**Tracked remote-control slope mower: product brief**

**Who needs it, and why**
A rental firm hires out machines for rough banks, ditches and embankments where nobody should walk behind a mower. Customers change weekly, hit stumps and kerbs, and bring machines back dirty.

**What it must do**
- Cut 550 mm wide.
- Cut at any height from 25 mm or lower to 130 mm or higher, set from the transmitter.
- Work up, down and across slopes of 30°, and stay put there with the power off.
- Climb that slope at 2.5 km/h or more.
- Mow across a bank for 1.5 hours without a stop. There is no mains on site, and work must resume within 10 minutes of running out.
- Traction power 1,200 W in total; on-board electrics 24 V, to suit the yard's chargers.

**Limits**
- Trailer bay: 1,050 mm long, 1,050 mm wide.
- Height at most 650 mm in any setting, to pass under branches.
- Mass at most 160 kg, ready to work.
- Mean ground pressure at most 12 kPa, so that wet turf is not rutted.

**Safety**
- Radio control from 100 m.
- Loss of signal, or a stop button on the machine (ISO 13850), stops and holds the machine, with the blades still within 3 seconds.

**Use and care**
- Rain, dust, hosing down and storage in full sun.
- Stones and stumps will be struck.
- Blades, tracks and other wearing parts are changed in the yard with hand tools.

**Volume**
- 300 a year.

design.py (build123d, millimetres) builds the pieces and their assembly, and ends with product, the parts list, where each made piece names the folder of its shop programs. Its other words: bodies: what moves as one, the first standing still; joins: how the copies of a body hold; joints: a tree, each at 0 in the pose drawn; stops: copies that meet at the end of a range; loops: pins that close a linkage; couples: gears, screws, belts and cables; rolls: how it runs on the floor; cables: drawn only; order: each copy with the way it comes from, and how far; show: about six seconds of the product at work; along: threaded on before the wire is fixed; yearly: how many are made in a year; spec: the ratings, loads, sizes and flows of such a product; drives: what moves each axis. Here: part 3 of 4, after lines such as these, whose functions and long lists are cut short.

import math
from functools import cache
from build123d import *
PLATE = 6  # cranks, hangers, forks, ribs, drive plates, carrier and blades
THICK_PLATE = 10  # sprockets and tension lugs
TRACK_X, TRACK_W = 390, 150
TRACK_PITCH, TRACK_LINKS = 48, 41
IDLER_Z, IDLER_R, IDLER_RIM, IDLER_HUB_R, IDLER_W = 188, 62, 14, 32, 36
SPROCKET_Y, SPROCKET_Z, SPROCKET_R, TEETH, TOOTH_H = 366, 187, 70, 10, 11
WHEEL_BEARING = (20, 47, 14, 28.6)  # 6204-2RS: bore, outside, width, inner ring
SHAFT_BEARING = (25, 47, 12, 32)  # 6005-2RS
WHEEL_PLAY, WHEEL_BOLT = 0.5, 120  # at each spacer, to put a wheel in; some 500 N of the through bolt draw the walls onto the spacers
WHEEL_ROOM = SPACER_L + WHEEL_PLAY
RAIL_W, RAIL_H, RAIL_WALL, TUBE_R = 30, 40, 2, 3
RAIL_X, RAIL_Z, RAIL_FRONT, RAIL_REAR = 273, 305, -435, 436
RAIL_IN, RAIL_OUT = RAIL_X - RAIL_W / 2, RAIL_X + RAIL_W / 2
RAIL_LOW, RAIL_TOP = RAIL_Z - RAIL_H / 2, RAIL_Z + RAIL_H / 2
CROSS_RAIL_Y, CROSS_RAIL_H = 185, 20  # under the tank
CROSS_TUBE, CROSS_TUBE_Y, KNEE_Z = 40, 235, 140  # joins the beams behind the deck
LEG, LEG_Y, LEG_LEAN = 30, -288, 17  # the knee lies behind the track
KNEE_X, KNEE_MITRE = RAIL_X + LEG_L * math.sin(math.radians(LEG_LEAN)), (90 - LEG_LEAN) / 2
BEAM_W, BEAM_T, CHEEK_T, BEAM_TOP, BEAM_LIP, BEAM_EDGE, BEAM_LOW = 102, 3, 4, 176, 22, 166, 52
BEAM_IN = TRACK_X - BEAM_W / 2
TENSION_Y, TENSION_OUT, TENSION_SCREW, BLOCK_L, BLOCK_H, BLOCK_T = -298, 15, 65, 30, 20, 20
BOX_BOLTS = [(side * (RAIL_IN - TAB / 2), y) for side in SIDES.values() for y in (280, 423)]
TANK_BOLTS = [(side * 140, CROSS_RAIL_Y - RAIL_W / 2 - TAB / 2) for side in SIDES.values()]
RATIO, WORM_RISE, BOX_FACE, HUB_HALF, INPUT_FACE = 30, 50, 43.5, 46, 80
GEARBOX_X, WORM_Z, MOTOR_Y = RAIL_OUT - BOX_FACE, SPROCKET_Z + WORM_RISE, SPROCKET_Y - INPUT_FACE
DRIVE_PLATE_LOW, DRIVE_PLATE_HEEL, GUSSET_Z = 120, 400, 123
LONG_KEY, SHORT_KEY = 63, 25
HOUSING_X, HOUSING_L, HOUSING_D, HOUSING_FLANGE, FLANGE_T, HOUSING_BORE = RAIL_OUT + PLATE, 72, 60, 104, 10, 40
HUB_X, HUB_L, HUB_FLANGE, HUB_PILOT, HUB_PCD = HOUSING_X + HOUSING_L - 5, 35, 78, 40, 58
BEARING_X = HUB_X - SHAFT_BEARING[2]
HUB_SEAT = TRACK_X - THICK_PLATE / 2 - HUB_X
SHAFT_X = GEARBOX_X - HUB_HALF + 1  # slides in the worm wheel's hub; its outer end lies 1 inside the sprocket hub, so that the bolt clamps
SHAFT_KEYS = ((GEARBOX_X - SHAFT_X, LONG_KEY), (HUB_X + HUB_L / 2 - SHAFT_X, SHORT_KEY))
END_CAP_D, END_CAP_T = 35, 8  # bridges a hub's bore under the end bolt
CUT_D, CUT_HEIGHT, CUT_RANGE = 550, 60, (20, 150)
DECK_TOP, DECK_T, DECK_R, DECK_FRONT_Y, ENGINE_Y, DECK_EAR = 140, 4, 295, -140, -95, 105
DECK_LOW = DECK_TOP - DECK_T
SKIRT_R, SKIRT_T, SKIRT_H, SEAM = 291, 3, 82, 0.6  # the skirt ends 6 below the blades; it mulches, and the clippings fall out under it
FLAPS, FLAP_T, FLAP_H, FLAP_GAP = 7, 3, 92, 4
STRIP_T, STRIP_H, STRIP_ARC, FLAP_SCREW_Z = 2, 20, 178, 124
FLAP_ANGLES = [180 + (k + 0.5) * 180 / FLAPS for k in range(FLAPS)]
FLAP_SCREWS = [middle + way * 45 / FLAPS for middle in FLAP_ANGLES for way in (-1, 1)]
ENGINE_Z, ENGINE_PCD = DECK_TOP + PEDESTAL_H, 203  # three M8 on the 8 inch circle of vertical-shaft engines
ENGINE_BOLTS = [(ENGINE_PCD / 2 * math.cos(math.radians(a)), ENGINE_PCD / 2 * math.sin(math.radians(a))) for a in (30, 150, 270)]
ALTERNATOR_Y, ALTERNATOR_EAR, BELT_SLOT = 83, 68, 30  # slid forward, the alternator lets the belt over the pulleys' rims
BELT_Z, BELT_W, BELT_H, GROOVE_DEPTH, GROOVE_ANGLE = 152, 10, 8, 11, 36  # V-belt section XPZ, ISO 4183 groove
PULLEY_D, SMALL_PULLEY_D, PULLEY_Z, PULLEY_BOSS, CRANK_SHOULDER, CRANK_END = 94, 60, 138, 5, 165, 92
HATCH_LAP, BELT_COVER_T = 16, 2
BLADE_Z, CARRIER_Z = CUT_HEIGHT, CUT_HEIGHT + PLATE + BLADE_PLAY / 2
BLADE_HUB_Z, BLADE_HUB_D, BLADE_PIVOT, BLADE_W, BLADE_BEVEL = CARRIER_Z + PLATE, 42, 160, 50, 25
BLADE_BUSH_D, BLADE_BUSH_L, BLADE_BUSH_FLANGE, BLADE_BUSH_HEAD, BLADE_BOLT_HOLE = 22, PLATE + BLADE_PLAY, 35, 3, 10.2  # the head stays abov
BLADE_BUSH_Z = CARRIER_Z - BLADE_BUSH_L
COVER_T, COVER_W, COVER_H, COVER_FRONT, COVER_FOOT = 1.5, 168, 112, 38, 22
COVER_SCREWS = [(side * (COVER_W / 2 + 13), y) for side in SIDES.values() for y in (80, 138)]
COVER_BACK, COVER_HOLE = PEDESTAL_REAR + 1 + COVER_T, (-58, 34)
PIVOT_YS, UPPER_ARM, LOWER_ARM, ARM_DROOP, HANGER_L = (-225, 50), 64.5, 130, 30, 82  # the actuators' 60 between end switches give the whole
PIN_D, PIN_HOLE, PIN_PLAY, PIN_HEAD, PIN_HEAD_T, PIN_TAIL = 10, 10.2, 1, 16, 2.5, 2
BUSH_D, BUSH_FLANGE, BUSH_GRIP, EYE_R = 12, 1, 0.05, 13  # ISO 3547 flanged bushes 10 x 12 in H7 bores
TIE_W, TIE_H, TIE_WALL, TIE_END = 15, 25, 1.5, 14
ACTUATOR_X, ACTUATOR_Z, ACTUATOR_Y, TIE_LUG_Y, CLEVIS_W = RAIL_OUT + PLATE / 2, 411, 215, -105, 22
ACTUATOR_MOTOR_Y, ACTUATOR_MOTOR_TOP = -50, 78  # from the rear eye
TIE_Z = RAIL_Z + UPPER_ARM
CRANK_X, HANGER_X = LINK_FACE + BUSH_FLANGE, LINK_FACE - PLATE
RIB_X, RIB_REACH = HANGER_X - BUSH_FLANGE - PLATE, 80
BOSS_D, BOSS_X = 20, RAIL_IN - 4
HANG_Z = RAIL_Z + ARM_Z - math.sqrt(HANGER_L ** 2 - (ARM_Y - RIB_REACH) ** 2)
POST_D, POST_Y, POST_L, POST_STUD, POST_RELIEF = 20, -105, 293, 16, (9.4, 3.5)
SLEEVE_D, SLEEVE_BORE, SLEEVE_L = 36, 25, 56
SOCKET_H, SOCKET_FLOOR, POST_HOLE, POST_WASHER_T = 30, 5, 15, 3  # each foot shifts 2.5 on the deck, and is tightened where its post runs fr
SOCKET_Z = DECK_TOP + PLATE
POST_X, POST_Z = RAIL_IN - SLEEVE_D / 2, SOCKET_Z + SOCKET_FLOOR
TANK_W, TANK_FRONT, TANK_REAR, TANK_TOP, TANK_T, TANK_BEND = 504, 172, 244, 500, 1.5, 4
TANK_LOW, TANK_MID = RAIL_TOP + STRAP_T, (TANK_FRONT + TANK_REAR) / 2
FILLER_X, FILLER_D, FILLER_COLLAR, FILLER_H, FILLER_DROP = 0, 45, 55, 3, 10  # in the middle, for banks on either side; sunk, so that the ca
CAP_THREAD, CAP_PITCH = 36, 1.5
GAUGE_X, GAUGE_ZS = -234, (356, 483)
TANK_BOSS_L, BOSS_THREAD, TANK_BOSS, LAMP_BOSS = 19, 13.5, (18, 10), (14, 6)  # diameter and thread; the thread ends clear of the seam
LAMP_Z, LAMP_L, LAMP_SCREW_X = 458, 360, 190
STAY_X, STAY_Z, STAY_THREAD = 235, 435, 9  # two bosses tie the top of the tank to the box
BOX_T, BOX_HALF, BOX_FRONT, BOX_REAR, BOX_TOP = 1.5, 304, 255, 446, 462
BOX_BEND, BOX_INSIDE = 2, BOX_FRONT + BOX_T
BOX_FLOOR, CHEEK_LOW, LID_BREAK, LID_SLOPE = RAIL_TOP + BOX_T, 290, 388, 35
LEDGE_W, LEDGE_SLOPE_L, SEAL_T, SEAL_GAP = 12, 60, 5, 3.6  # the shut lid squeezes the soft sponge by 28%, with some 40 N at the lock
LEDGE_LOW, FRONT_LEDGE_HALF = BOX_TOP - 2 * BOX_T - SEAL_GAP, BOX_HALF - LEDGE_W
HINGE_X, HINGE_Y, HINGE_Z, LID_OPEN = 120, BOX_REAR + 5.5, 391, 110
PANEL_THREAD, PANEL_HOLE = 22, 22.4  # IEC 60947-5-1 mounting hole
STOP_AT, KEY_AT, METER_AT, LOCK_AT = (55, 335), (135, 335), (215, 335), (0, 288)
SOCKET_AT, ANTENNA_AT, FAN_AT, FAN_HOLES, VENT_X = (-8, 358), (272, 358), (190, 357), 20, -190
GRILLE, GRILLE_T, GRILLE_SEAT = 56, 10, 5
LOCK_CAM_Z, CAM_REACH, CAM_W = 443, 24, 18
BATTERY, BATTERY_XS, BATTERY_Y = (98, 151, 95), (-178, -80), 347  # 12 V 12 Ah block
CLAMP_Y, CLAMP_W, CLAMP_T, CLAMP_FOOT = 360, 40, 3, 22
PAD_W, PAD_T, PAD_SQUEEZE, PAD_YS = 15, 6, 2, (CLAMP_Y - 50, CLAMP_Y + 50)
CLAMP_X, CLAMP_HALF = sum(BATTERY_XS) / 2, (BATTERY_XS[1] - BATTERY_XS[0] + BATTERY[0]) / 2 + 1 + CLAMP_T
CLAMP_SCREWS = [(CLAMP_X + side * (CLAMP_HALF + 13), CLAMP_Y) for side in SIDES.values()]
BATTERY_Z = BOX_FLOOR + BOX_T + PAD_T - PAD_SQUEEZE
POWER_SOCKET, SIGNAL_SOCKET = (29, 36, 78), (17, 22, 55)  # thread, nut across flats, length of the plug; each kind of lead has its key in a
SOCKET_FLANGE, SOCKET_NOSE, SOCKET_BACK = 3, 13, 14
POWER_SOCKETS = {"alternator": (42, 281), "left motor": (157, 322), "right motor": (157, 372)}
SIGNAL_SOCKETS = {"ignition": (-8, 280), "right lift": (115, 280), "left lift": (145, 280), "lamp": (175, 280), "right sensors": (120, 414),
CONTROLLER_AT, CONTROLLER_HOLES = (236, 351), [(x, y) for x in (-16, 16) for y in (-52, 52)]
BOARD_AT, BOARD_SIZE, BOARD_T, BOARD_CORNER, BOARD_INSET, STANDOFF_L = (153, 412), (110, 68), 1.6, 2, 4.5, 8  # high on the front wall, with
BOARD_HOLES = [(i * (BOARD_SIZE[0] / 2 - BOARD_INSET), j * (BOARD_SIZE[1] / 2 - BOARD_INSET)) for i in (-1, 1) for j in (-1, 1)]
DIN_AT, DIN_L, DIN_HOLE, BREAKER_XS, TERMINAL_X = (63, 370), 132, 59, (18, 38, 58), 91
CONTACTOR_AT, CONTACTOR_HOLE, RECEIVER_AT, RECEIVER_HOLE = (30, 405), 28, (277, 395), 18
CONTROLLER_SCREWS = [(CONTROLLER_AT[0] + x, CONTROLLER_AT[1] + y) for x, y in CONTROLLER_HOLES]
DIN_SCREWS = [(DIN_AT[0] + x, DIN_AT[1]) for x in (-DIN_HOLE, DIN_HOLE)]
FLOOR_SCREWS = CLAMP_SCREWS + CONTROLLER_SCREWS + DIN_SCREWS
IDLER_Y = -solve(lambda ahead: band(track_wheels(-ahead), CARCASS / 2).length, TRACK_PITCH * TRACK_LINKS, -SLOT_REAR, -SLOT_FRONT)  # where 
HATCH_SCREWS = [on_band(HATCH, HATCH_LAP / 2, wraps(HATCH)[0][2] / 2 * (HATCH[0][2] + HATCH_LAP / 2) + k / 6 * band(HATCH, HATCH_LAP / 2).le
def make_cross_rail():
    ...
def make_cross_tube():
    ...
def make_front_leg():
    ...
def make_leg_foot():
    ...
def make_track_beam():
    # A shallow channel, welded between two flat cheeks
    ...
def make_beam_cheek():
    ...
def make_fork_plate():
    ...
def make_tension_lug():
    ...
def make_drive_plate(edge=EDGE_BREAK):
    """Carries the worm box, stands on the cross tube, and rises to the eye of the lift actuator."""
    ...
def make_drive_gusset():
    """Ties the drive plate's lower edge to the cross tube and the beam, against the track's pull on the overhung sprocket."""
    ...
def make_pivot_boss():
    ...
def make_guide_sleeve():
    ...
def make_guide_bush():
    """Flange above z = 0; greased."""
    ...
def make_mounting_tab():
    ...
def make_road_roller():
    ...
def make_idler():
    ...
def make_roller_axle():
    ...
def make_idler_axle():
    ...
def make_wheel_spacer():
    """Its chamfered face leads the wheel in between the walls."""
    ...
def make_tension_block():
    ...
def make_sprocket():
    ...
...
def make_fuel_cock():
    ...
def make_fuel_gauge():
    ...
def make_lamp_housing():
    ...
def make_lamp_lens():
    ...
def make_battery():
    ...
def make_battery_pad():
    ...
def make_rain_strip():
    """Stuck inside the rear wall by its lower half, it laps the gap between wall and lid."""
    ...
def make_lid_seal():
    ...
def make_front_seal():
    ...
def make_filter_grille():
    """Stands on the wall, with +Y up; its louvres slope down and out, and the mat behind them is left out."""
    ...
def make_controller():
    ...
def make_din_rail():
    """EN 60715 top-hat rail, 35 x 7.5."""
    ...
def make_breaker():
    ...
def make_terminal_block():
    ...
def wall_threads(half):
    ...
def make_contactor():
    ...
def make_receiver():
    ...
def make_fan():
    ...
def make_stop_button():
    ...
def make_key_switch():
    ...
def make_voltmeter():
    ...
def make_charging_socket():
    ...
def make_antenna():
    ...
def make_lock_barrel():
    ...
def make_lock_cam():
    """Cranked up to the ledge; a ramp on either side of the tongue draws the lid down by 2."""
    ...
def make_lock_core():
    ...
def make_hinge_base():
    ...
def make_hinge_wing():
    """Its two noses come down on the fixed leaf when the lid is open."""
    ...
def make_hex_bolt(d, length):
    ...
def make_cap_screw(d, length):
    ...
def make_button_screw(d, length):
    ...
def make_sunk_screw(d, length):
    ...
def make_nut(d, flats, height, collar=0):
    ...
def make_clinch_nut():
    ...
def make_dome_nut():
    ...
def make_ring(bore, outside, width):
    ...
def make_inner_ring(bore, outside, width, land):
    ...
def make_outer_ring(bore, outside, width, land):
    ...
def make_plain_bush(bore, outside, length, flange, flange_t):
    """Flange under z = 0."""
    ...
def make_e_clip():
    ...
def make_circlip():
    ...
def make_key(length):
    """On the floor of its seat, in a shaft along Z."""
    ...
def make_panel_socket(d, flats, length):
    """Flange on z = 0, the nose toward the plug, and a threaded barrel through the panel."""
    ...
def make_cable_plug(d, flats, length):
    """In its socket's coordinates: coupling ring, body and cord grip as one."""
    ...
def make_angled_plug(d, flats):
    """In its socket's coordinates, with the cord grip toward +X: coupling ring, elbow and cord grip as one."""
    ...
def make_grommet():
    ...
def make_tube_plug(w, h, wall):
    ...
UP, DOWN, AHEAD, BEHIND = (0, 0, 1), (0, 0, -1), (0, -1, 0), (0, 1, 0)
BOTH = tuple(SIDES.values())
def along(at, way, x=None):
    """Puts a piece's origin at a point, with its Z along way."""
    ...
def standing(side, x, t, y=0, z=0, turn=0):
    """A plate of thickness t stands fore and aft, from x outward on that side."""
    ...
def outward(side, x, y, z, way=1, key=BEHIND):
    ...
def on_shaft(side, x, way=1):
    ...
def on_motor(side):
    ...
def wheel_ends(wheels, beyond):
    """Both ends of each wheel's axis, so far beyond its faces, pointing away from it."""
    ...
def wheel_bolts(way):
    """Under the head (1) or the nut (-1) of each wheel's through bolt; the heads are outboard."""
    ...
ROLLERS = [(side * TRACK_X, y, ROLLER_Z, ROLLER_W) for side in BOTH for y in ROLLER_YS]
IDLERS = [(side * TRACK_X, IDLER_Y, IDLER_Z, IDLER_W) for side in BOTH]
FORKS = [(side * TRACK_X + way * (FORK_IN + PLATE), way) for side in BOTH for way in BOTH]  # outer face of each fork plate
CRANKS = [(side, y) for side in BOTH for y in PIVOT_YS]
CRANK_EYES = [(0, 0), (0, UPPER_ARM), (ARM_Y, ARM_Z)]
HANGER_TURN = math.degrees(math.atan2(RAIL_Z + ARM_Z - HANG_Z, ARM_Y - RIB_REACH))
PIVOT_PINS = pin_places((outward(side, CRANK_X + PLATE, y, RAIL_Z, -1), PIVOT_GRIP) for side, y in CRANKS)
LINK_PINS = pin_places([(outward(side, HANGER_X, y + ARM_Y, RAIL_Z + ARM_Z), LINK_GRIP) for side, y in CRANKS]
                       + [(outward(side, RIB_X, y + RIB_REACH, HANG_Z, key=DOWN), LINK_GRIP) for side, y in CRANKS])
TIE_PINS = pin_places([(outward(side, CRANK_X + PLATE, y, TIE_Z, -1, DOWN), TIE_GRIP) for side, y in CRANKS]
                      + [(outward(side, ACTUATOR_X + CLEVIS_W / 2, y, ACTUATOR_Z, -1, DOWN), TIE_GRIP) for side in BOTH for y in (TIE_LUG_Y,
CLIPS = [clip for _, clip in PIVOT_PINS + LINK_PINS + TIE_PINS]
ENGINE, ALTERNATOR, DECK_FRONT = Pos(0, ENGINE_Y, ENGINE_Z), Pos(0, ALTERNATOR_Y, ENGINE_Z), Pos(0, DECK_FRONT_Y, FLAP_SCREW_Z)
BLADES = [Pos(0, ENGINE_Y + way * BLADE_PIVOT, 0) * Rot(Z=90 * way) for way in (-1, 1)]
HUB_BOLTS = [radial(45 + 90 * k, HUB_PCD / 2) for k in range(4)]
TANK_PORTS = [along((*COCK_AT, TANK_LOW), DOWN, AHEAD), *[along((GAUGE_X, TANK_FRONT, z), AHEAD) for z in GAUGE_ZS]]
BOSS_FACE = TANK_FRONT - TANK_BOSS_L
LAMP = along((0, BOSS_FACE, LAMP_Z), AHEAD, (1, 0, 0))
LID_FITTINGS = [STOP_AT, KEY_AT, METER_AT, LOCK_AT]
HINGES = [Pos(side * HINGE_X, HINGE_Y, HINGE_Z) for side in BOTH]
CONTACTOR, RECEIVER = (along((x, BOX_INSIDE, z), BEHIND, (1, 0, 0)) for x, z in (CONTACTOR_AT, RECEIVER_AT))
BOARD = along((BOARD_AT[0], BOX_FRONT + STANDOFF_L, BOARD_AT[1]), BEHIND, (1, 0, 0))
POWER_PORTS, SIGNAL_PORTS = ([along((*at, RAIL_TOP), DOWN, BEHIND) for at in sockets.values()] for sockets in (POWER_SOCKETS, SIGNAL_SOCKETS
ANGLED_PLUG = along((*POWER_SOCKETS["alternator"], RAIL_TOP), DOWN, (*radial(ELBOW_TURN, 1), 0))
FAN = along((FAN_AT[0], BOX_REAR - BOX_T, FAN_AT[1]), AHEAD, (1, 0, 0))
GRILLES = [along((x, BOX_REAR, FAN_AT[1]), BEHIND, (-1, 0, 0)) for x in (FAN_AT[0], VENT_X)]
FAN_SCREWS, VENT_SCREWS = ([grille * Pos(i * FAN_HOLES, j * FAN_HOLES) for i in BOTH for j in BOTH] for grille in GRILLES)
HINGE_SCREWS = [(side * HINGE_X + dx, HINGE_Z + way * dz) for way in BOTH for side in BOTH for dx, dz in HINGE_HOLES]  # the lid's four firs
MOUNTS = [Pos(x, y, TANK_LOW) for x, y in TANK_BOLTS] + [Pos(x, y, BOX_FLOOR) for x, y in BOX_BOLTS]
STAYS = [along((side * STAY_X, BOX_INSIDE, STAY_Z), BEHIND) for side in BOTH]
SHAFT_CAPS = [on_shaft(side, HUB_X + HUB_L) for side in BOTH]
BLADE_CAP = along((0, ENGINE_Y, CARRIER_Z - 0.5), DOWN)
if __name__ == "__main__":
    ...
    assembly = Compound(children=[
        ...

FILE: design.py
        Pos(0, CROSS_RAIL_Y, RAIL_TOP - CROSS_RAIL_H / 2) * make_cross_rail(),  # Cross rail
        Pos(0, CROSS_TUBE_Y, KNEE_Z) * make_cross_tube(),  # Cross tube
        *[along((side * RAIL_X, LEG_Y, RAIL_LOW), (side * (KNEE_X - RAIL_X), 0, KNEE_Z - RAIL_LOW), (side * (RAIL_LOW - KNEE_Z), 0, KNEE_X - RAIL_X)) * make_front_leg() for side in BOTH],  # Front leg
        *[outward(side, KNEE_X, LEG_Y, KNEE_Z, key=UP) * make_leg_foot() for side in BOTH],  # Leg foot
        *[Pos(side * TRACK_X, 0, 0) * make_track_beam() for side in BOTH],  # Track beam
        *[standing(side, x, CHEEK_T) * make_beam_cheek() for side in BOTH for x in (BEAM_IN, BEAM_IN + BEAM_W - CHEEK_T)],  # Beam cheek
        *[standing(1, x - PLATE * (way > 0), PLATE) * make_fork_plate() for x, way in FORKS],  # Fork plate
        *[along((x + way * TENSION_OUT, TENSION_Y, IDLER_Z), BEHIND, (way, 0, 0)) * make_tension_lug() for x, way in FORKS],  # Tension lug
        *[standing(side, RAIL_OUT, PLATE) * make_drive_plate() for side in BOTH],  # Drive plate
        *[along((0, 0, GUSSET_Z + PLATE * (side < 0)), (0, 0, side), (side, 0, 0)) * make_drive_gusset() for side in BOTH],  # Drive gusset
        *[outward(side, BOSS_X, y, RAIL_Z) * make_pivot_boss() for side, y in CRANKS],  # Pivot boss
        *[Pos(side * POST_X, POST_Y, RAIL_Z - SLEEVE_L / 2) * make_guide_sleeve() for side in BOTH],  # Guide sleeve
        *[Pos(x, y, RAIL_TOP - PLATE) * Rot(Z=180 * (x < 0)) * make_mounting_tab() for x, y in BOX_BOLTS],  # Mounting tab
        *[Pos(x, y, RAIL_TOP - PLATE) * Rot(Z=90) * make_mounting_tab() for x, y in TANK_BOLTS],  # Mounting tab
        *[along((side * RAIL_X, RAIL_REAR, RAIL_Z), BEHIND, (1, 0, 0)) * make_tube_plug(RAIL_W, RAIL_H, RAIL_WALL) for side in BOTH],  # Rail plug
        *[Pos(side * POST_X, POST_Y, RAIL_Z + SLEEVE_L / 2) * make_guide_bush() for side in BOTH],  # Guide bush

        *[Pos(side * TRACK_X, 0, 0) * make_track() for side in BOTH],  # Track
        *[along(at, (1, 0, 0)) * make_road_roller() for *at, _ in ROLLERS],  # Road roller
        *[along(at, (1, 0, 0)) * make_roller_axle() for *at, _ in ROLLERS],  # Roller axle
        *[along(at, (1, 0, 0)) * make_idler() for *at, _ in IDLERS],  # Idler
        *[along(at, (1, 0, 0)) * make_idler_axle() for *at, _ in IDLERS],  # Idler axle
        *[end * make_inner_ring(*WHEEL_BEARING) for end in wheel_ends(ROLLERS + IDLERS, -WHEEL_BEARING[2])],  # Wheel bearing 2RS inner ring
        *[end * make_outer_ring(*WHEEL_BEARING) for end in wheel_ends(ROLLERS + IDLERS, -WHEEL_BEARING[2])],  # Wheel bearing 2RS outer ring
        *[end * make_wheel_spacer() for end in wheel_ends(ROLLERS + IDLERS, 0)],  # Wheel spacer
        *[end * make_tension_block() for end in wheel_ends(IDLERS, WHEEL_ROOM + PLATE)],  # Tension block
        *[place * make_ring(10.5, 20, 2) for way in BOTH for place in wheel_bolts(way)],  # Wheel washer
        *[place * Pos(0, 0, 2) * make_hex_bolt(10, WHEEL_BOLT) for place in wheel_bolts(1)],  # Wheel bolt
        *[place * Pos(0, 0, 2) * make_nut(10, 16, 8.4, 3) for place in wheel_bolts(-1)],  # Wheel lock nut
        *[along((x + way * TENSION_OUT, IDLER_Y + BLOCK_L / 2 + TENSION_SCREW, IDLER_Z), BEHIND, UP) * make_hex_bolt(8, TENSION_SCREW) for x, way in FORKS],  # Tension screw
        *[along((x + way * TENSION_OUT, TENSION_Y + THICK_PLATE, IDLER_Z), BEHIND, UP) * make_nut(8, 13, 4) for x, way in FORKS],  # Tension lock nut

        *[Pos(side * GEARBOX_X, SPROCKET_Y, SPROCKET_Z) * make_worm_box() for side in BOTH],  # Worm box
        *[on_shaft(side, GEARBOX_X) * make_worm_wheel() for side in BOTH],  # Worm wheel
        *[on_motor(side) * make_worm() for side in BOTH],  # Worm
        *[on_motor(side) * make_drive_motor() for side in BOTH],  # Drive motor
        *[on_motor(side) * make_motor_stator() for side in BOTH],  # Motor stator
        *[on_motor(side) * make_motor_rotor() for side in BOTH],  # Motor rotor
        *[on_motor(side) * make_motor_brake() for side in BOTH],  # Motor brake
        *[on_motor(side) * make_brake_disc() for side in BOTH],  # Brake disc
        *[on_motor(side) * along((x, y, -10), DOWN) * make_cap_screw(6, 18) for side in BOTH for x, y in MOTOR_BOLTS],  # Motor screw, thread lock
        *[outward(side, HOUSING_X, SPROCKET_Y, SPROCKET_Z) * make_bearing_housing() for side in BOTH],  # Bearing housing
        *[outward(side, HOUSING_X + FLANGE_T, SPROCKET_Y + y, SPROCKET_Z + z) * make_cap_screw(8, 25) for side in BOTH for y, z in FLANGE_BOLTS],  # Housing screw, thread lock
        *[on_shaft(side, SHAFT_X) * make_drive_shaft() for side in BOTH],  # Drive shaft
        *[on_shaft(side, SHAFT_X + SHAFT_KEYS[0][0]) * make_key(LONG_KEY) for side in BOTH],  # Long key
        *[on_shaft(side, SHAFT_X + SHAFT_KEYS[1][0]) * make_key(SHORT_KEY) for side in BOTH],  # Short key
        *[on_shaft(side, BEARING_X) * make_inner_ring(*SHAFT_BEARING) for side in BOTH],  # Shaft bearing 2RS inner ring
        *[on_shaft(side, BEARING_X) * make_outer_ring(*SHAFT_BEARING) for side in BOTH],  # Shaft bearing 2RS outer ring
        *[on_shaft(side, HUB_X) * make_circlip() for side in BOTH],  # Circlip
        *[on_shaft(side, HUB_X) * make_sprocket_hub() for side in BOTH],  # Sprocket hub
        *[on_shaft(side, HUB_X + HUB_SEAT) * make_sprocket() for side in BOTH],  # Sprocket
        *[on_shaft(side, HUB_X + HUB_SEAT + THICK_PLATE) * Pos(x, y) * make_cap_screw(8, 20) for side in BOTH for x, y in HUB_BOLTS],  # Sprocket screw, thread lock
        *[place * make_end_cap() for place in SHAFT_CAPS + [BLADE_CAP]],  # End cap
        *[place * Pos(0, 0, END_CAP_T) * make_hex_bolt(10, 25) for place in SHAFT_CAPS],  # Shaft bolt, thread lock

        Pos(0, 0, DECK_LOW) * make_deck_plate(),  # Deck plate
        Pos(0, DECK_FRONT_Y, DECK_LOW) * make_deck_skirt(),  # Deck skirt
        *[standing(side, RIB_X, PLATE, z=DECK_TOP) * make_deck_rib() for side in BOTH],  # Deck rib
        *[Pos(side * POST_X, POST_Y, DECK_TOP) * Rot(Z=180 * (side < 0)) * make_post_pad() for side in BOTH],  # Post pad
        *[Pos(side * POST_X, POST_Y, SOCKET_Z) * make_post_socket() for side in BOTH],  # Post socket
        Pos(0, 0, DECK_TOP) * make_engine_pedestal(),  # Engine pedestal
        *[DECK_FRONT * Rot(Z=angle - 270) * make_flap() for angle in FLAP_ANGLES],  # Flap
        DECK_FRONT * make_flap_strip(),  # Flap strip
        *[DECK_FRONT * along((*radial(angle, SKIRT_R + FLAP_T + STRIP_T), 0), (*radial(angle, 1), 0)) * make_button_screw(5, 16) for angle in FLAP_SCREWS],  # Flap screw
        *[DECK_FRONT * along((*radial(angle, SKIRT_R - SKIRT_T - 0.02), 0), (*radial(angle, -1), 0), UP) * make_nut(5, 8, 4.7, 1.5) for angle in FLAP_SCREWS],  # Flap lock nut
        *[Pos(side * POST_X, POST_Y, POST_Z) * make_guide_post() for side in BOTH],  # Guide post
        *[along((side * POST_X, POST_Y, DECK_LOW), DOWN) * make_ring(11, 34, POST_WASHER_T) for side in BOTH],  # Foot washer
        *[along((side * POST_X, POST_Y, DECK_LOW - POST_WASHER_T), DOWN) * make_hex_bolt(10, 35) for side in BOTH],  # Post bolt, thread lock
        *[Pos(side * POST_X, POST_Y, POST_Z + POST_L) * make_ring(13, 24, 2.5) for side in BOTH],  # Post washer
        *[Pos(side * POST_X, POST_Y, POST_Z + POST_L + 2.5) * make_dome_nut() for side in BOTH],  # Post nut, thread lock

        ENGINE * make_engine_block(),  # Engine block
        ENGINE * make_crankshaft(),  # Crankshaft
        ENGINE * make_engine_cowl(),  # Engine cowl
        ENGINE * make_fan_ring(),  # Fan ring
        ENGINE * make_fan_screen(),  # Fan screen
        ENGINE * make_air_cleaner(),  # Air cleaner
        ENGINE * make_rocker_cover(),  # Rocker cover
        ENGINE * make_muffler(),  # Muffler
        ENGINE * make_flywheel_brake(),  # Flywheel brake
        *[ENGINE * along((x, y, -DECK_T), DOWN) * make_hex_bolt(8, 20) for x, y in ENGINE_BOLTS],  # Engine bolt, thread lock
        Pos(0, ENGINE_Y, (CRANK_END + CRANK_SHOULDER) / 2) * make_key(LONG_KEY),  # Long key
        Pos(0, ENGINE_Y, PULLEY_Z) * make_engine_pulley(),  # Engine pulley
        Pos(0, ENGINE_Y, BLADE_HUB_Z) * make_blade_hub(),  # Blade hub
        BLADE_CAP * Pos(0, 0, END_CAP_T) * make_hex_bolt(10, 50),  # Crankshaft bolt, thread lock
        Pos(0, ENGINE_Y, CARRIER_Z) * make_blade_carrier(),  # Blade carrier
        *[along((x, ENGINE_Y + y, CARRIER_Z), DOWN) * make_cap_screw(8, 16) for x, y in HUB_BOLTS],  # Carrier screw, thread lock
        *[pivot * Pos(0, 0, BLADE_Z) * make_blade() for pivot in BLADES],  # Blade
        *[pivot * Pos(0, 0, BLADE_BUSH_Z) * make_blade_bush() for pivot in BLADES],  # Blade bush
        *[pivot * along((0, 0, BLADE_BUSH_Z - BLADE_BUSH_HEAD), DOWN) * make_sunk_screw(10, 35) for pivot in BLADES],  # Blade bolt
        *[pivot * Pos(0, 0, BLADE_HUB_Z) * make_ring(10.5, 20, 2) for pivot in BLADES],  # Blade washer

        *[pivot * Pos(0, 0, BLADE_HUB_Z + 2) * make_nut(10, 16, 8.4, 3) for pivot in BLADES],  # Blade lock nut
        ALTERNATOR * make_alternator(),  # Alternator
        ALTERNATOR * make_alternator_rotor(),  # Alternator rotor
        *[ALTERNATOR * along((side * ALTERNATOR_EAR, 0, -DECK_T), DOWN) * make_ring(8.4, 16, 1.6) for side in BOTH],  # Alternator washer
        *[ALTERNATOR * along((side * ALTERNATOR_EAR, 0, -DECK_T - 1.6), DOWN) * make_hex_bolt(8, 20) for side in BOTH],  # Alternator bolt, thread lock
        Pos(0, ENGINE_Y, BELT_Z) * make_v_belt(),  # V-belt
        Pos(0, 0, DECK_LOW - BELT_COVER_T) * make_belt_cover(),  # Belt cover
        *[along((x, y, DECK_LOW - BELT_COVER_T), DOWN) * make_button_screw(5, 8) for x, y in HATCH_SCREWS],  # Belt cover screw, thread lock
        Pos(0, 0, ENGINE_Z) * make_alternator_cover(),  # Alternator cover
        *[Pos(x, y, ENGINE_Z + COVER_T) * make_button_screw(4, 6) for x, y in COVER_SCREWS],  # Cover screw, thread lock
        along((COVER_HOLE[0], COVER_BACK, ENGINE_Z + COVER_HOLE[1]), BEHIND) * make_grommet(),  # Grommet

        *[standing(side, CRANK_X, PLATE, y, RAIL_Z) * make_bell_crank() for side, y in CRANKS],  # Bell crank
        *[standing(side, HANGER_X, PLATE, y + RIB_REACH, HANG_Z, HANGER_TURN) * make_hanger() for side, y in CRANKS],  # Hanger
        *[outward(side, CRANK_X, y + dy, RAIL_Z + dz) * make_plain_bush(PIN_D, BUSH_D + BUSH_GRIP, PLATE, 18, BUSH_FLANGE) for side, y in CRANKS for dy, dz in CRANK_EYES],  # Link bush
        *[outward(side, HANGER_X, y + RIB_REACH, HANG_Z) * make_plain_bush(PIN_D, BUSH_D + BUSH_GRIP, PLATE, 18, BUSH_FLANGE) for side, y in CRANKS],  # Link bush
        *[Pos(side * ACTUATOR_X, 0, TIE_Z) * make_tie_bar() for side in BOTH],  # Tie bar
        *[standing(side, RAIL_OUT, PLATE, TIE_LUG_Y, ACTUATOR_Z) * make_tie_lug() for side in BOTH],  # Tie lug
        *[along((side * ACTUATOR_X, y + way * TIE_END, TIE_Z), (0, way, 0), (1, 0, 0)) * make_tube_plug(TIE_W, TIE_H, TIE_WALL) for side in BOTH for y, way in zip(PIVOT_YS, (-1, 1))],  # Tie plug
        *[place * make_pivot_pin() for place, _ in PIVOT_PINS],  # Pivot pin
        *[place * make_link_pin() for place, _ in LINK_PINS],  # Link pin
        *[place * make_tie_pin() for place, _ in TIE_PINS],  # Tie pin
        *[place * make_e_clip() for place in CLIPS],  # E-clip
        *[Pos(side * ACTUATOR_X, ACTUATOR_Y, ACTUATOR_Z) * make_actuator_head() for side in BOTH],  # Actuator head
        *[Pos(side * ACTUATOR_X, ACTUATOR_Y + ACTUATOR_MOTOR_Y, ACTUATOR_Z + ACTUATOR_MOTOR_TOP) * make_actuator_cap() for side in BOTH],  # Actuator cap
        *[Pos(side * ACTUATOR_X, ACTUATOR_Y, ACTUATOR_Z) * make_actuator_tube() for side in BOTH],  # Actuator tube
        *[Pos(side * ACTUATOR_X, ACTUATOR_Y, ACTUATOR_Z) * make_actuator_rod() for side in BOTH],  # Actuator rod

        make_tank_front(),  # Tank front
        make_tank_back(),  # Tank back
        *[Pos(x, y, RAIL_TOP) * make_tank_strap() for x, y in TANK_BOLTS],  # Tank strap
        Pos(FILLER_X, TANK_MID, TANK_TOP) * make_filler_neck(),  # Filler neck
        *[port * make_tank_boss() for port in TANK_PORTS],  # Tank boss
        *[along((side * LAMP_SCREW_X, TANK_FRONT, LAMP_Z), AHEAD) * make_lamp_boss() for side in BOTH],  # Lamp boss
        *[along((side * STAY_X, TANK_REAR - TANK_T, STAY_Z), BEHIND) * make_tank_stay() for side in BOTH],  # Tank stay
        Pos(FILLER_X, TANK_MID, TANK_TOP + FILLER_H) * make_fuel_cap(),  # Fuel cap
        TANK_PORTS[0] * Pos(0, 0, TANK_BOSS_L) * make_fuel_cock(),  # Fuel cock
        along((GAUGE_X, BOSS_FACE, GAUGE_ZS[0]), AHEAD, UP) * make_fuel_gauge(),  # Fuel gauge
        *[along((GAUGE_X, BOSS_FACE - 14, z), AHEAD) * make_hex_bolt(10, 25) for z in GAUGE_ZS],  # Banjo bolt
        LAMP * make_lamp_housing(),  # Lamp housing
        LAMP * make_lamp_lens(),  # Lamp lens
        *[LAMP * Pos(side * LAMP_SCREW_X, 0, 3) * make_button_screw(6, 12) for side in BOTH],  # Lamp screw, thread lock
        *[place * make_ring(6.4, 12, 1.6) for place in MOUNTS + STAYS],  # Mounting washer
        *[place * Pos(0, 0, 1.6) * make_hex_bolt(6, 12) for place in MOUNTS],  # Mounting bolt, thread lock
        *[place * Pos(0, 0, 1.6) * make_hex_bolt(6, 10) for place in STAYS],  # Stay bolt, thread lock

        make_box_tub(),  # Box tub
        *[standing(side, BOX_HALF, BOX_T) * make_box_cheek() for side in BOTH],  # Box cheek
        *[Pos(side * (BOX_HALF - LEDGE_W / 2), 0, 0) * make_lid_ledge() for side in BOTH],  # Lid ledge
        *[Pos(side * (BOX_HALF - LEDGE_W / 2), 0, 0) * make_lid_seal() for side in BOTH],  # Lid seal
        Pos(0, BOX_INSIDE, LEDGE_LOW) * make_front_ledge(),  # Front ledge
        Pos(0, BOX_INSIDE, LEDGE_LOW + BOX_T) * make_front_seal(),  # Front seal
        Pos(0, BOX_REAR - BOX_T, HINGE_Z) * make_rain_strip(),  # Rain strip
        make_box_lid(),  # Box lid
        *[place * make_hinge_base() for place in HINGES],  # Hinge base
        *[place * make_hinge_wing() for place in HINGES],  # Hinge wing
        *[along((x, BOX_REAR + 2, z), BEHIND) * make_button_screw(4, 8) for x, z in HINGE_SCREWS],  # Hinge screw, thread lock
        *[along((x, BOX_REAR - BOX_T, z), AHEAD) * make_clinch_nut() for x, z in HINGE_SCREWS],  # Clinch nut
        *[along((x, y, RAIL_TOP), DOWN) * make_clinch_nut() for x, y in FLOOR_SCREWS],  # Clinch nut
        Pos(*STOP_AT, BOX_TOP) * make_stop_button(),  # Emergency stop button
        Pos(*KEY_AT, BOX_TOP) * make_key_switch(),  # Key switch
        Pos(*METER_AT, BOX_TOP) * make_voltmeter(),  # Voltmeter
        Pos(*LOCK_AT, BOX_TOP) * make_lock_barrel(),  # Lock barrel
        Pos(*LOCK_AT, BOX_TOP) * make_lock_core(),  # Lock core
        Pos(*LOCK_AT, BOX_TOP) * make_lock_cam(),  # Lock cam
        along((*LOCK_AT, LOCK_CAM_Z), DOWN) * make_button_screw(4, 8),  # Cam screw, thread lock
        along((SOCKET_AT[0], BOX_REAR, SOCKET_AT[1]), BEHIND) * make_charging_socket(),  # Charging socket
        along((ANTENNA_AT[0], BOX_REAR, ANTENNA_AT[1]), BEHIND) * make_antenna(),  # Antenna
        *[along((x, y, BOX_TOP - BOX_T), DOWN) * make_nut(PANEL_THREAD, 27, 4) for x, y in LID_FITTINGS],  # Panel nut
        *[along((x, BOX_REAR - BOX_T, z), AHEAD, UP) * make_nut(PANEL_THREAD, 27, 4) for x, z in (SOCKET_AT, ANTENNA_AT)],  # Panel nut
        Pos(CLAMP_X, BATTERY_Y, BOX_FLOOR) * make_battery_tray(),  # Battery tray
        *[Pos(CLAMP_X, y, BOX_FLOOR + BOX_T) * make_battery_pad() for y in PAD_YS],  # Battery pad
        *[Pos(x, BATTERY_Y, BATTERY_Z) * make_battery() for x in BATTERY_XS],  # Battery
        Pos(CLAMP_X, CLAMP_Y, BOX_FLOOR) * make_battery_clamp(),  # Battery clamp
        *[Pos(x, y, BOX_FLOOR + CLAMP_T) * make_button_screw(4, 8) for x, y in CLAMP_SCREWS],  # Box screw, nylon patch
        Pos(*CONTROLLER_AT, BOX_FLOOR) * make_controller(),  # Motor controller
        *[Pos(x, y, BOX_FLOOR + 3) * make_button_screw(4, 8) for x, y in CONTROLLER_SCREWS],  # Box screw, nylon patch
        Pos(*DIN_AT, BOX_FLOOR) * make_din_rail(),  # DIN rail
        *[Pos(x, y, BOX_FLOOR + 1) * make_button_screw(4, 8) for x, y in DIN_SCREWS],  # Box screw, nylon patch
        Pos(BREAKER_XS[0], DIN_AT[1], BOX_FLOOR) * make_breaker(),  # Main breaker
        Pos(BREAKER_XS[2], DIN_AT[1], BOX_FLOOR) * make_breaker(),  # Auxiliary breaker
        Pos(BREAKER_XS[1], DIN_AT[1], BOX_FLOOR) * make_breaker(),  # Charge breaker
        Pos(TERMINAL_X, DIN_AT[1], BOX_FLOOR) * make_terminal_block(),  # Terminal block
        CONTACTOR * make_contactor(),  # Contactor
        RECEIVER * make_receiver(),  # Receiver
        *[unit * along((way * dx, 0, -BOX_T), DOWN) * make_button_screw(4, 8) for unit, dx in ((CONTACTOR, CONTACTOR_HOLE), (RECEIVER, RECEIVER_HOLE)) for way in BOTH],  # Box screw, nylon patch
        FAN * make_fan(),  # Box fan
        *[place * make_filter_grille() for place in GRILLES],  # Filter grille
        *[place * Pos(0, 0, GRILLE_SEAT) * make_button_screw(4, 25) for place in FAN_SCREWS],  # Fan screw
        *[place * Pos(0, 0, GRILLE_SEAT) * make_button_screw(4, 16) for place in VENT_SCREWS],  # Vent screw
        *[place * along((0, 0, -BOX_T - t), DOWN) * make_nut(4, 7, 3.2, 1.8) for places, t in ((FAN_SCREWS, 10), (VENT_SCREWS, 0)) for place in places],  # Grille lock nut
        *[BOARD * Pos(x, y, -STANDOFF_L) * make_ring(3, 4.22, STANDOFF_L) for x, y in BOARD_HOLES],  # Standoff
        BOARD * make_relay_board(),  # Relay board
        *[BOARD * Pos(x, y, BOARD_T) * make_button_screw(3, 6) for x, y in BOARD_HOLES],  # Board screw, thread lock
        *[port * make_panel_socket(*POWER_SOCKET) for port in POWER_PORTS],  # Power socket
        *[port * make_panel_socket(*SIGNAL_SOCKET) for port in SIGNAL_PORTS],  # Signal socket
        *[along((*at, BOX_FLOOR), UP) * make_nut(*POWER_SOCKET[:2], 5) for at in POWER_SOCKETS.values()],  # Power socket nut
        *[along((*at, BOX_FLOOR), UP) * make_nut(*SIGNAL_SOCKET[:2], 5) for at in SIGNAL_SOCKETS.values()],  # Signal socket nut
        ANGLED_PLUG * make_angled_plug(*POWER_SOCKET[:2]),  # Angled power plug
        *[port * make_cable_plug(*POWER_SOCKET) for port in POWER_PORTS[1:]],  # Power plug
        *[port * make_cable_plug(*SIGNAL_SOCKET) for port in SIGNAL_PORTS],  # Signal plug
    ])


# The product

def copies(name, *numbers):
    return [f"{name}-{n}" for n in numbers]


def run(name, first, last):
    return copies(name, *range(first, last + 1))


def made(name, material, finish, **more):
    return {name: {"folder": name.lower().replace(" ", "_"), "material": material, "finish": finish, **more}}


def unit(sold_as, parts):
    """The parts of one bought unit: name, material, finish, grams and threads."""
    return {name: {"bought": sold_as, "material": material, "finish": finish, "grams": grams, **({"threads": threads} if threads else {})}
            for name, material, finish, grams, *threads in parts}


STEEL, BLACK, ZINC = "mild steel S235", "black paint", "zinc steel"
PAINTED = ["Frame hoop", "Cross rail", "Cross tube", "Front leg", "Leg foot", "Track beam", "Fork plate", "Tension lug", "Drive plate", "Pivot boss", "Guide sleeve",
           "Mounting tab", "Sprocket", "Bell crank", "Hanger", "Tie bar", "Tie lug", "Deck plate", "Deck skirt", "Deck rib", "Post socket", "Engine pedestal", "Flap strip",
           "Tank strap", "Filler neck", "Tank boss", "Lamp boss", "Tank stay", "Drive gusset", "Post pad"]
FOLDED = ["Alternator cover", "Tank front", "Tank back", "Box tub", "Box cheek", "Lid ledge", "Box lid", "Battery tray", "Battery clamp", "Belt cover", "Front ledge"]
BARREL = male(PANEL_THREAD, (0, 0, 0), (0, 0, -12), 1)
STANDARD = {
    "Wheel bearing 2RS inner ring": "BEARING 6204", "Wheel bearing 2RS outer ring": "BEARING 6204", "Shaft bearing 2RS inner ring": "BEARING 6005", "Shaft bearing 2RS outer ring": "BEARING 6005",
    "Wheel washer": "ISO7089 M10", "Wheel bolt": f"ISO4017 M10x{WHEEL_BOLT}", "Wheel lock nut": "ISO10511 M10", "Tension screw": f"ISO4017 M8x{TENSION_SCREW}",
    "Tension lock nut": "ISO4035 M8", "Motor screw, thread lock": "ISO4762 M6x18", "Housing screw, thread lock": "ISO4762 M8x25", "Sprocket screw, thread lock": "ISO4762 M8x20",
    "Shaft bolt, thread lock": "ISO4017 M10x25", "Flap screw": "ISO7380 M5x16", "Flap lock nut": "ISO10511 M5", "Post bolt, thread lock": "ISO4017 M10x35", "Post washer": "ISO7089 M12",
    "Post nut, thread lock": "DIN1587 M12", "Engine bolt, thread lock": "ISO4017 M8x20", "Crankshaft bolt, thread lock": "ISO4017 M10x50", "Carrier screw, thread lock": "ISO4762 M8x16",
    "Blade bolt": "ISO10642 M10x35", "Blade washer": "ISO7089 M10", "Blade lock nut": "ISO10511 M10", "Alternator washer": "ISO7089 M8", "Alternator bolt, thread lock": "ISO4017 M8x20",
    "Cover screw, thread lock": "ISO7380 M4x6", "Belt cover screw, thread lock": "ISO7380 M5x8", "E-clip": "DIN6799 8", "Lamp screw, thread lock": "ISO7380 M6x12", "Mounting bolt, thread lock": "ISO4017 M6x12", "Mounting washer": "ISO7089 M6",
    "Hinge screw, thread lock": "ISO7380 M4x8", "Cam screw, thread lock": "ISO7380 M4x8", "Box screw, nylon patch": "ISO7380 M4x8", "Board screw, thread lock": "ISO7380 M3x6",
    "Stay bolt, thread lock": "ISO4017 M6x10", "Fan screw": "ISO7380 M4x25", "Vent screw": "ISO7380 M4x16", "Grille lock nut": "ISO10511 M4", "Clinch nut": "CLINCH M4",
    "Standoff": "STANDOFF M3x8"}
PIECES = {name: {"bought": size, **({"finish": ZINC} if size.startswith(("ISO4017", "ISO7089", "ISO7380", "ISO10511")) else {})} for name, size in STANDARD.items()}
for entry in [
    *[made(name, STEEL, BLACK) for name in PAINTED],
    *[made(name, "structural steel S355", BLACK) for name in ("Beam cheek", "Blade carrier")],
    *[made(name, "steel DC01", BLACK) for name in FOLDED],
    *[made(name, "free-cutting steel 11SMnPb30", ZINC) for name in ("Roller axle", "Idler axle", "Wheel spacer", "Link pin", "Tie pin", "Pivot pin")],
    *[made(name, "steel C45", ZINC) for name in ("Drive shaft", "Sprocket hub", "Engine pulley", "Blade hub")],
    made("End cap", "alloy steel 42CrMo4", ZINC),
    made("Blade bush", "alloy steel 42CrMo4", "blackened steel"),
    *[made(name, "aluminium 6061-T6", "black anodised aluminium") for name in ("Road roller", "Idler", "Bearing housing")],
    made("Guide bush", "phosphor bronze", "bronze"),
    made("Tension block", STEEL, ZINC),
    made("Guide post", "alloy steel 42CrMo4", "chrome", threads=[male(12, (0, 0, POST_L + POST_RELIEF[1]), (0, 0, POST_L + POST_STUD))]),
    made("Blade", "wear steel 450 HB", "blackened steel"),
    made("Flap", "rubber EPDM", "black rubber"),
    made("Relay board", "FR4", "green"),
    unit(f"rubber track {TRACK_W} x {TRACK_PITCH} x {TRACK_LINKS} with steel cords and cross links", [("Track", "rubber", "#2b2b2e rubber", 9000)]),
    unit(f"NMRV050 worm gearbox {RATIO}:1, hollow output 25, with ball bearings and lip seals", [
        ("Worm box", "aluminium A380", BLACK, 2100, *WORM_BOX_THREADS), ("Worm wheel", "phosphor bronze", "bronze", 1050), ("Worm", "case-hardening steel 16MnCr5", "steel", 350)]),
    unit("brushless motor 80BL 24 V 600 W 3000 rpm 1.9 N m, Hall encoder, spring-applied brake 1.3 N m with hand release, IP65", [
        ("Drive motor", "aluminium 6063-T6", BLACK, 900), ("Motor stator", "electrical steel M400-50A", "copper", 1450), ("Motor rotor", "steel C45", "steel", 850),
        ("Motor brake", STEEL, BLACK, 480), ("Brake disc", "phenolic laminate", "brown plastic", 20)]),
    unit("linear actuator 24 V 60 W 1500 N, stroke 60, self-locking worm and screw, end switches, overload cut-out, IP65", [
        ("Actuator head", "aluminium A380", BLACK, 1060), ("Actuator cap", "aluminium A380", "aluminium", 40), ("Actuator tube", "aluminium 6063-T6", "aluminium", 160),
        ("Actuator rod", "stainless steel 304", "stainless steel", 340)]),
    unit("vertical-shaft petrol engine 224 cc 4.4 kW 14 N m, governed to 3000 rpm, recoil start, magneto, pulse fuel pump, spring-applied flywheel brake 5 N m with 24 V solenoid", [
        ("Engine block", "aluminium A380", "#55565a paint", 7600, *ENGINE_THREADS),
        ("Crankshaft", "ductile iron", "steel", 4700, female(10, (0, 0, CRANK_END - ENGINE_Z), (0, 0, CRANK_END - ENGINE_Z + 30))),
        ("Engine cowl", "PA6-GF30", "#26272c plastic", 1100), ("Fan ring", "PA6-GF30", "#7a1c29 plastic", 70), ("Fan screen", "PA6-GF30", "#2e2e30 plastic", 90),
        ("Air cleaner", "PA6-GF30", "#1c1c1f plastic", 420), ("Rocker cover", "aluminium A380", "#9a9c9e paint", 220), ("Muffler", "steel DC01", "#2a2a2a paint", 900),
        ("Flywheel brake", STEEL, BLACK, 400)]),
    unit("alternator 28 V 45 A, insulated return, regulator set to 27.6 V, XPZ pulley", [("Alternator", "aluminium A380", "aluminium", 2300, *ALTERNATOR_THREADS), ("Alternator rotor", "steel C45", "steel", 1600)]),
    unit("cogged V-belt XPZ 587", [("V-belt", "rubber CR", "black rubber", 40)]),
    unit("parallel key DIN 6885 A 8x7x63", [("Long key", "steel C45", "steel", 27)]),
    unit("parallel key DIN 6885 A 8x7x25", [("Short key", "steel C45", "steel", 10)]),
    unit("circlip DIN 472 47", [("Circlip", "spring steel", "blackened steel", 8)]),
    unit("washer ISO 7094 10", [("Foot washer", STEEL, ZINC, 19)]),
    unit("flanged plain bush ISO 3547 10 x 12 x 7, bronze lined with PTFE, self-lubricating", [("Link bush", "phosphor bronze", "bronze", 3)]),
    unit("ribbed tube plug 30 x 40", [("Rail plug", "LDPE", "black plastic", 6)]),
    unit("ribbed tube plug 15 x 25", [("Tie plug", "LDPE", "black plastic", 2)]),
    unit(f"self-adhesive soft EPDM sponge strip {LEDGE_W} x {SEAL_T}, 5 kPa, 195 long", [("Lid seal", "foam", "black rubber", 2)]),
    unit(f"self-adhesive soft EPDM sponge strip {LEDGE_W} x {SEAL_T}, 5 kPa, {2 * FRONT_LEDGE_HALF} long", [("Front seal", "foam", "black rubber", 4)]),
    unit(f"louvred filter grille {GRILLE} x {GRILLE} with mat, IP54", [("Filter grille", "ASA", "black plastic", 18)]),
    unit(f"self-adhesive EPDM sponge strip {PAD_W} x {PAD_T}", [("Battery pad", "foam", "black rubber", 3)]),
    unit("EPDM strip 18 x 2, self-adhesive on one half", [("Rain strip", "rubber EPDM", "black rubber", 25)]),
    unit("rubber grommet 20 x 12", [("Grommet", "rubber EPDM", "black rubber", 2)]),
    unit("flush fuel cap M36x1.5 with NBR seal, non-spill: a two-way valve lets air in at 1 kPa and vapour out at 8 kPa, with a roll-over ball", [("Fuel cap", "aluminium 6061-T6", BLACK, 30, male(CAP_THREAD, (0, 0, 0), (0, 0, -FILLER_H - FILLER_DROP), CAP_PITCH))]),
    unit("fuel cock M10 with strainer and sealing washer", [("Fuel cock", "zinc", "zinc", 40, male(10, (0, 0, 0), (0, 0, -10)))]),
    unit("column level gauge, 127 centres, with FKM seals", [("Fuel gauge", "aluminium 6063-T6", "aluminium", 110)]),
    unit("banjo bolt M10x25 with sealing washers", [("Banjo bolt", STEEL, ZINC, 22, male(10, (0, 0, 0), (0, 0, -25)))]),
    unit("LED lamp bar 24 V 18 W IP67", [("Lamp housing", "aluminium 6063-T6", BLACK, 330), ("Lamp lens", "PC", "white plastic", 30)]),
    unit("torque hinge 50 x 44, 2 N m, with stop at 110 degrees", [("Hinge base", "zinc", BLACK, 24), ("Hinge wing", "zinc", BLACK, 23)]),
    unit("cam lock 22 with detent", [("Lock barrel", "zinc", "chrome", 45, BARREL), ("Lock core", "zinc", "chrome", 20, female(4, (0, 0, LOCK_CAM_Z - BOX_TOP + 0.2), (0, 0, LOCK_CAM_Z - BOX_TOP + 12)))]),
    unit(f"cranked lock cam {CAM_REACH} with lead-in ramps, square 6", [("Lock cam", STEEL, ZINC, 18)]),
    unit("emergency stop button 22 mm, head 30, twist release, 1 NC and 1 NO 24 V 10 A, IP65", [("Emergency stop button", "PC", "red plastic", 60, BARREL)]),
    unit("key switch 22 mm 24 V 10 A IP65", [("Key switch", "PC", "black plastic", 45, BARREL)]),
    unit("panel voltmeter 22 mm 6-60 V", [("Voltmeter", "PC", "black plastic", 20, BARREL)]),
    unit("charging socket 22 mm 30 V 10 A with dust cap", [("Charging socket", "PA6", "black plastic", 25, BARREL)]),
    unit("puck antenna 2.4 GHz for a 22 mm hole", [("Antenna", "ASA", "black plastic", 20, BARREL)]),
    unit("panel nut M22x1", [("Panel nut", "brass C360", "nickel", 7, female(PANEL_THREAD, (0, 0, 0), (0, 0, 4), 1))]),
    *[entry for kind, (d, _, _), poles, grams in (("Power", POWER_SOCKET, "3 poles 50 A", 45), ("Signal", SIGNAL_SOCKET, "7 poles 10 A", 12)) for entry in (
        unit(f"keyed circular panel socket {d} mm, {poles}, IP67", [(f"{kind} socket", "PA6", "black plastic", grams, male(d, (0, 0, 0), (0, 0, -9), 1), male(d, (0, 0, SOCKET_FLANGE), (0, 0, SOCKET_NOSE), 1.5))]),
        unit(f"panel nut M{d}x1", [(f"{kind} socket nut", "PA6", "black plastic", d // 8, female(d, (0, 0, 0), (0, 0, 5), 1))]),
        unit(f"keyed circular plug {d} mm with cable gland, {poles}, IP67", [(f"{kind} plug", "PA6", "black plastic", 2 * grams, female(d, (0, 0, SOCKET_FLANGE), (0, 0, SOCKET_NOSE + 1), 1.5))]))],
    unit(f"keyed circular plug {POWER_SOCKET[0]} mm, angled, set in steps of 45 degrees, with cable gland, 3 poles 50 A, IP67", [
        ("Angled power plug", "PA6", "black plastic", 100, female(POWER_SOCKET[0], (0, 0, SOCKET_FLANGE), (0, 0, SOCKET_NOSE + 1), 1.5))]),
    unit("sealed lead-acid battery 12 V 12 Ah", [("Battery", "ABS", "#1f6f6a plastic", 3900)]),
    unit("two-channel brushless motor controller 24 V 2 x 60 A peak, RC pulse input, settable ramps, two brake outputs", [("Motor controller", "aluminium 6063-T6", BLACK, 620)]),
    unit("DIN rail 35 x 7.5", [("DIN rail", "galvanised steel DX51D", ZINC, 40)]),
    unit("DC circuit breaker 63 A for DIN rail", [("Main breaker", "PA6 V0", "white plastic", 110)]),
    unit("DC circuit breaker 10 A for DIN rail", [("Auxiliary breaker", "PA6 V0", "white plastic", 100)]),
    unit("DC circuit breaker 50 A for DIN rail", [("Charge breaker", "PA6 V0", "white plastic", 110)]),
    unit("two-pole distribution terminal block 125 A, top entry, for DIN rail", [("Terminal block", "PA6 V0", "light grey plastic", 130)]),
    unit("DC contactor 24 V 120 A with coil suppressor and M4 brass inserts", [("Contactor", "PBT-GF30 V0", "black plastic", 140, *wall_threads(CONTACTOR_HOLE))]),
    unit("radio receiver 2.4 GHz, 6 channels, 5 V, with failsafe and M4 brass inserts", [("Receiver", "ABS", "black plastic", 20, *wall_threads(RECEIVER_HOLE))]),
    unit("fan 50 x 10, 24 V 2 W", [("Box fan", "PBT-GF30", "black plastic", 20)]),
]:
    PIECES.update(entry)
PIECES["Circlip"]["flexible"] = True
PIECES["Tension lug"]["threads"] = [female(8, (0, 0, 0), (0, 0, THICK_PLATE))]

BODIES, JOINS, JOINTS, LOOPS, COUPLES, DRIVES = {"frame": ["Frame hoop-1"]}, [], [], [], [], []


def join(how, *pairs):
    JOINS.extend([a, b, how] for a, b in pairs)


def joint(name, on, parts, at, axis, kind="hinge", **more):
    """A joint, and the body of the same name that it moves."""
    BODIES[name] = parts
    JOINTS.append({"name": name, "type": kind, "on": on, "moves": name, "at": list(at), "axis": list(axis), **more})


def put(parts, way, travel=40):
    return {"put": [parts] if isinstance(parts, str) else parts, "from": list(way), "travel": travel}


def start(*parts):
    return {"put": list(parts)}


def group(name, *steps):
    return {"group": name, "steps": list(steps)}


ACROSS, ENGINE_PARTS = (1, 0, 0), [f"{name}-1" for name in ("Engine block", "Engine cowl", "Fan ring", "Fan screen", "Air cleaner", "Rocker cover", "Muffler", "Flywheel brake")]
FLAP_BOLTS, FLAP_NUTS, COVER_BOLTS = run("Flap screw", 1, len(FLAP_SCREWS)), run("Flap lock nut", 1, len(FLAP_SCREWS)), run("Cover screw, thread lock", 1, 4)
HATCH_BOLTS = run("Belt cover screw, thread lock", 1, len(HATCH_SCREWS))
joint("deck", "frame", ["Deck plate-1", "Deck skirt-1", "Engine pedestal-1", "Flap strip-1", "Alternator-1", "Alternator cover-1", "Grommet-1", "V-belt-1", "Belt cover-1", *HATCH_BOLTS, *ENGINE_PARTS,
                        *run("Flap", 1, FLAPS), *FLAP_BOLTS, *FLAP_NUTS, *COVER_BOLTS, *run("Engine bolt, thread lock", 1, 3), *run("Link pin", 5, 8), *run("E-clip", 9, 12),
                        *[copy for name in ("Deck rib", "Post pad", "Post socket", "Guide post", "Foot washer", "Post bolt, thread lock", "Post washer", "Post nut, thread lock", "Alternator washer",
                                            "Alternator bolt, thread lock") for copy in copies(name, 1, 2)]],
      (POST_X, POST_Y, RAIL_Z), UP, "slide", range=[height - CUT_HEIGHT for height in CUT_RANGE])
# Both actuators lift the deck from the same relays; each is rated for its 1500 N at the linkage's least ratio of 0.42, and cuts out at a third more. Their screws lock themselves
DRIVES += [{"joint": "deck", "by": [f"Actuator tube-{n}", f"Actuator rod-{n}"], "rated": 625, "peak": 825, "speed": 17} for n in (1, 2)]
joint("cutter", "deck", ["Crankshaft-1", "Long key-3", "Engine pulley-1", "Blade hub-1", "Blade carrier-1", "End cap-3", "Crankshaft bolt, thread lock-1",
                         *run("Carrier screw, thread lock", 1, 4), *run("Blade bush", 1, 2), *run("Blade bolt", 1, 2), *run("Blade washer", 1, 2), *run("Blade lock nut", 1, 2)], (0, ENGINE_Y, ENGINE_Z), DOWN)
joint("alternator", "deck", ["Alternator rotor-1"], (0, ALTERNATOR_Y, ENGINE_Z), DOWN)
for n, pivot in enumerate(BLADES, 1):
    joint(f"blade {n}", "cutter", [f"Blade-{n}"], (pivot * Pos(0, 0, BLADE_Z + PLATE / 2)).position, UP, holds_by="load")
COUPLES.append({"follows": "alternator", "drive": "cutter", "between": ["Alternator rotor-1", "Engine pulley-1"], "belt": "V-belt-1"})
# Flywheel brake and engine drag, 7 N m, stop the cutter's 0.055 kg m2 in 2.5 s
DRIVES.append({"joint": "cutter", "by": ["Engine block-1", "Crankshaft-1"], "rated": 12, "peak": 14, "speed": 3000 * 6, "brake": True})
joint("lid", "frame", ["Box lid-1", "Emergency stop button-1", "Key switch-1", "Voltmeter-1", "Lock barrel-1", *run("Hinge wing", 1, 2), *run("Panel nut", 1, 4),
                       *run("Hinge screw, thread lock", 1, 4), *run("Clinch nut", 1, 4)], (0, HINGE_Y, HINGE_Z), (-1, 0, 0), range=[0, LID_OPEN], after={"lock": 90}, holds_by=["Hinge wing-1", "Hinge base-1"])
joint("lock", "lid", ["Lock core-1", "Lock cam-1", "Cam screw, thread lock-1"], (*LOCK_AT, BOX_TOP), UP, holds_by=["Lock core-1", "Lock barrel-1"])

# MIG fillet welds throughout; the tank is TIG welded and leak tested
join("weld", ("Cross rail-1", "Frame hoop-1"), ("Deck skirt-1", "Deck plate-1"), ("Engine pedestal-1", "Deck plate-1"), ("Tank back-1", "Tank front-1"), ("Battery tray-1", "Box tub-1"), ("Front ledge-1", "Box tub-1"),
     *[(tab, "Frame hoop-1") for tab in run("Mounting tab", 1, 4)], *[(tab, "Cross rail-1") for tab in run("Mounting tab", 5, 6)],
     *[(part, "Tank front-1") for part in ["Filler neck-1", *run("Tank boss", 1, 3), *run("Lamp boss", 1, 2), *run("Tank strap", 1, 2)]], *[(stay, "Tank back-1") for stay in run("Tank stay", 1, 2)])
join("press", *[(nut, "Box lid-1") for nut in run("Clinch nut", 1, 4)], *[(nut, "Box tub-1") for nut in run("Clinch nut", 5, 16) + run("Standoff", 1, 4)])
join("glue", *[(pad, "Battery tray-1") for pad in run("Battery pad", 1, 2)], ("Rain strip-1", "Box tub-1"), ("Front seal-1", "Front ledge-1"), ("Lamp lens-1", "Lamp housing-1"))  # self-adhesive strips; the lens comes bonded in
join("snap", ("Grommet-1", "Alternator cover-1"), *[(f"{name}-1", "DIN rail-1") for name in ("Main breaker", "Auxiliary breaker", "Charge breaker", "Terminal block")])

WELDING = [start("Frame hoop-1"), put("Cross rail-1", UP, 60), put(run("Mounting tab", 1, 6), UP), put(run("Guide sleeve", 1, 2), UP, 70)]
BEAMS, RUNNING_GEAR, LINKAGE, TRACKS = [], [], [], []
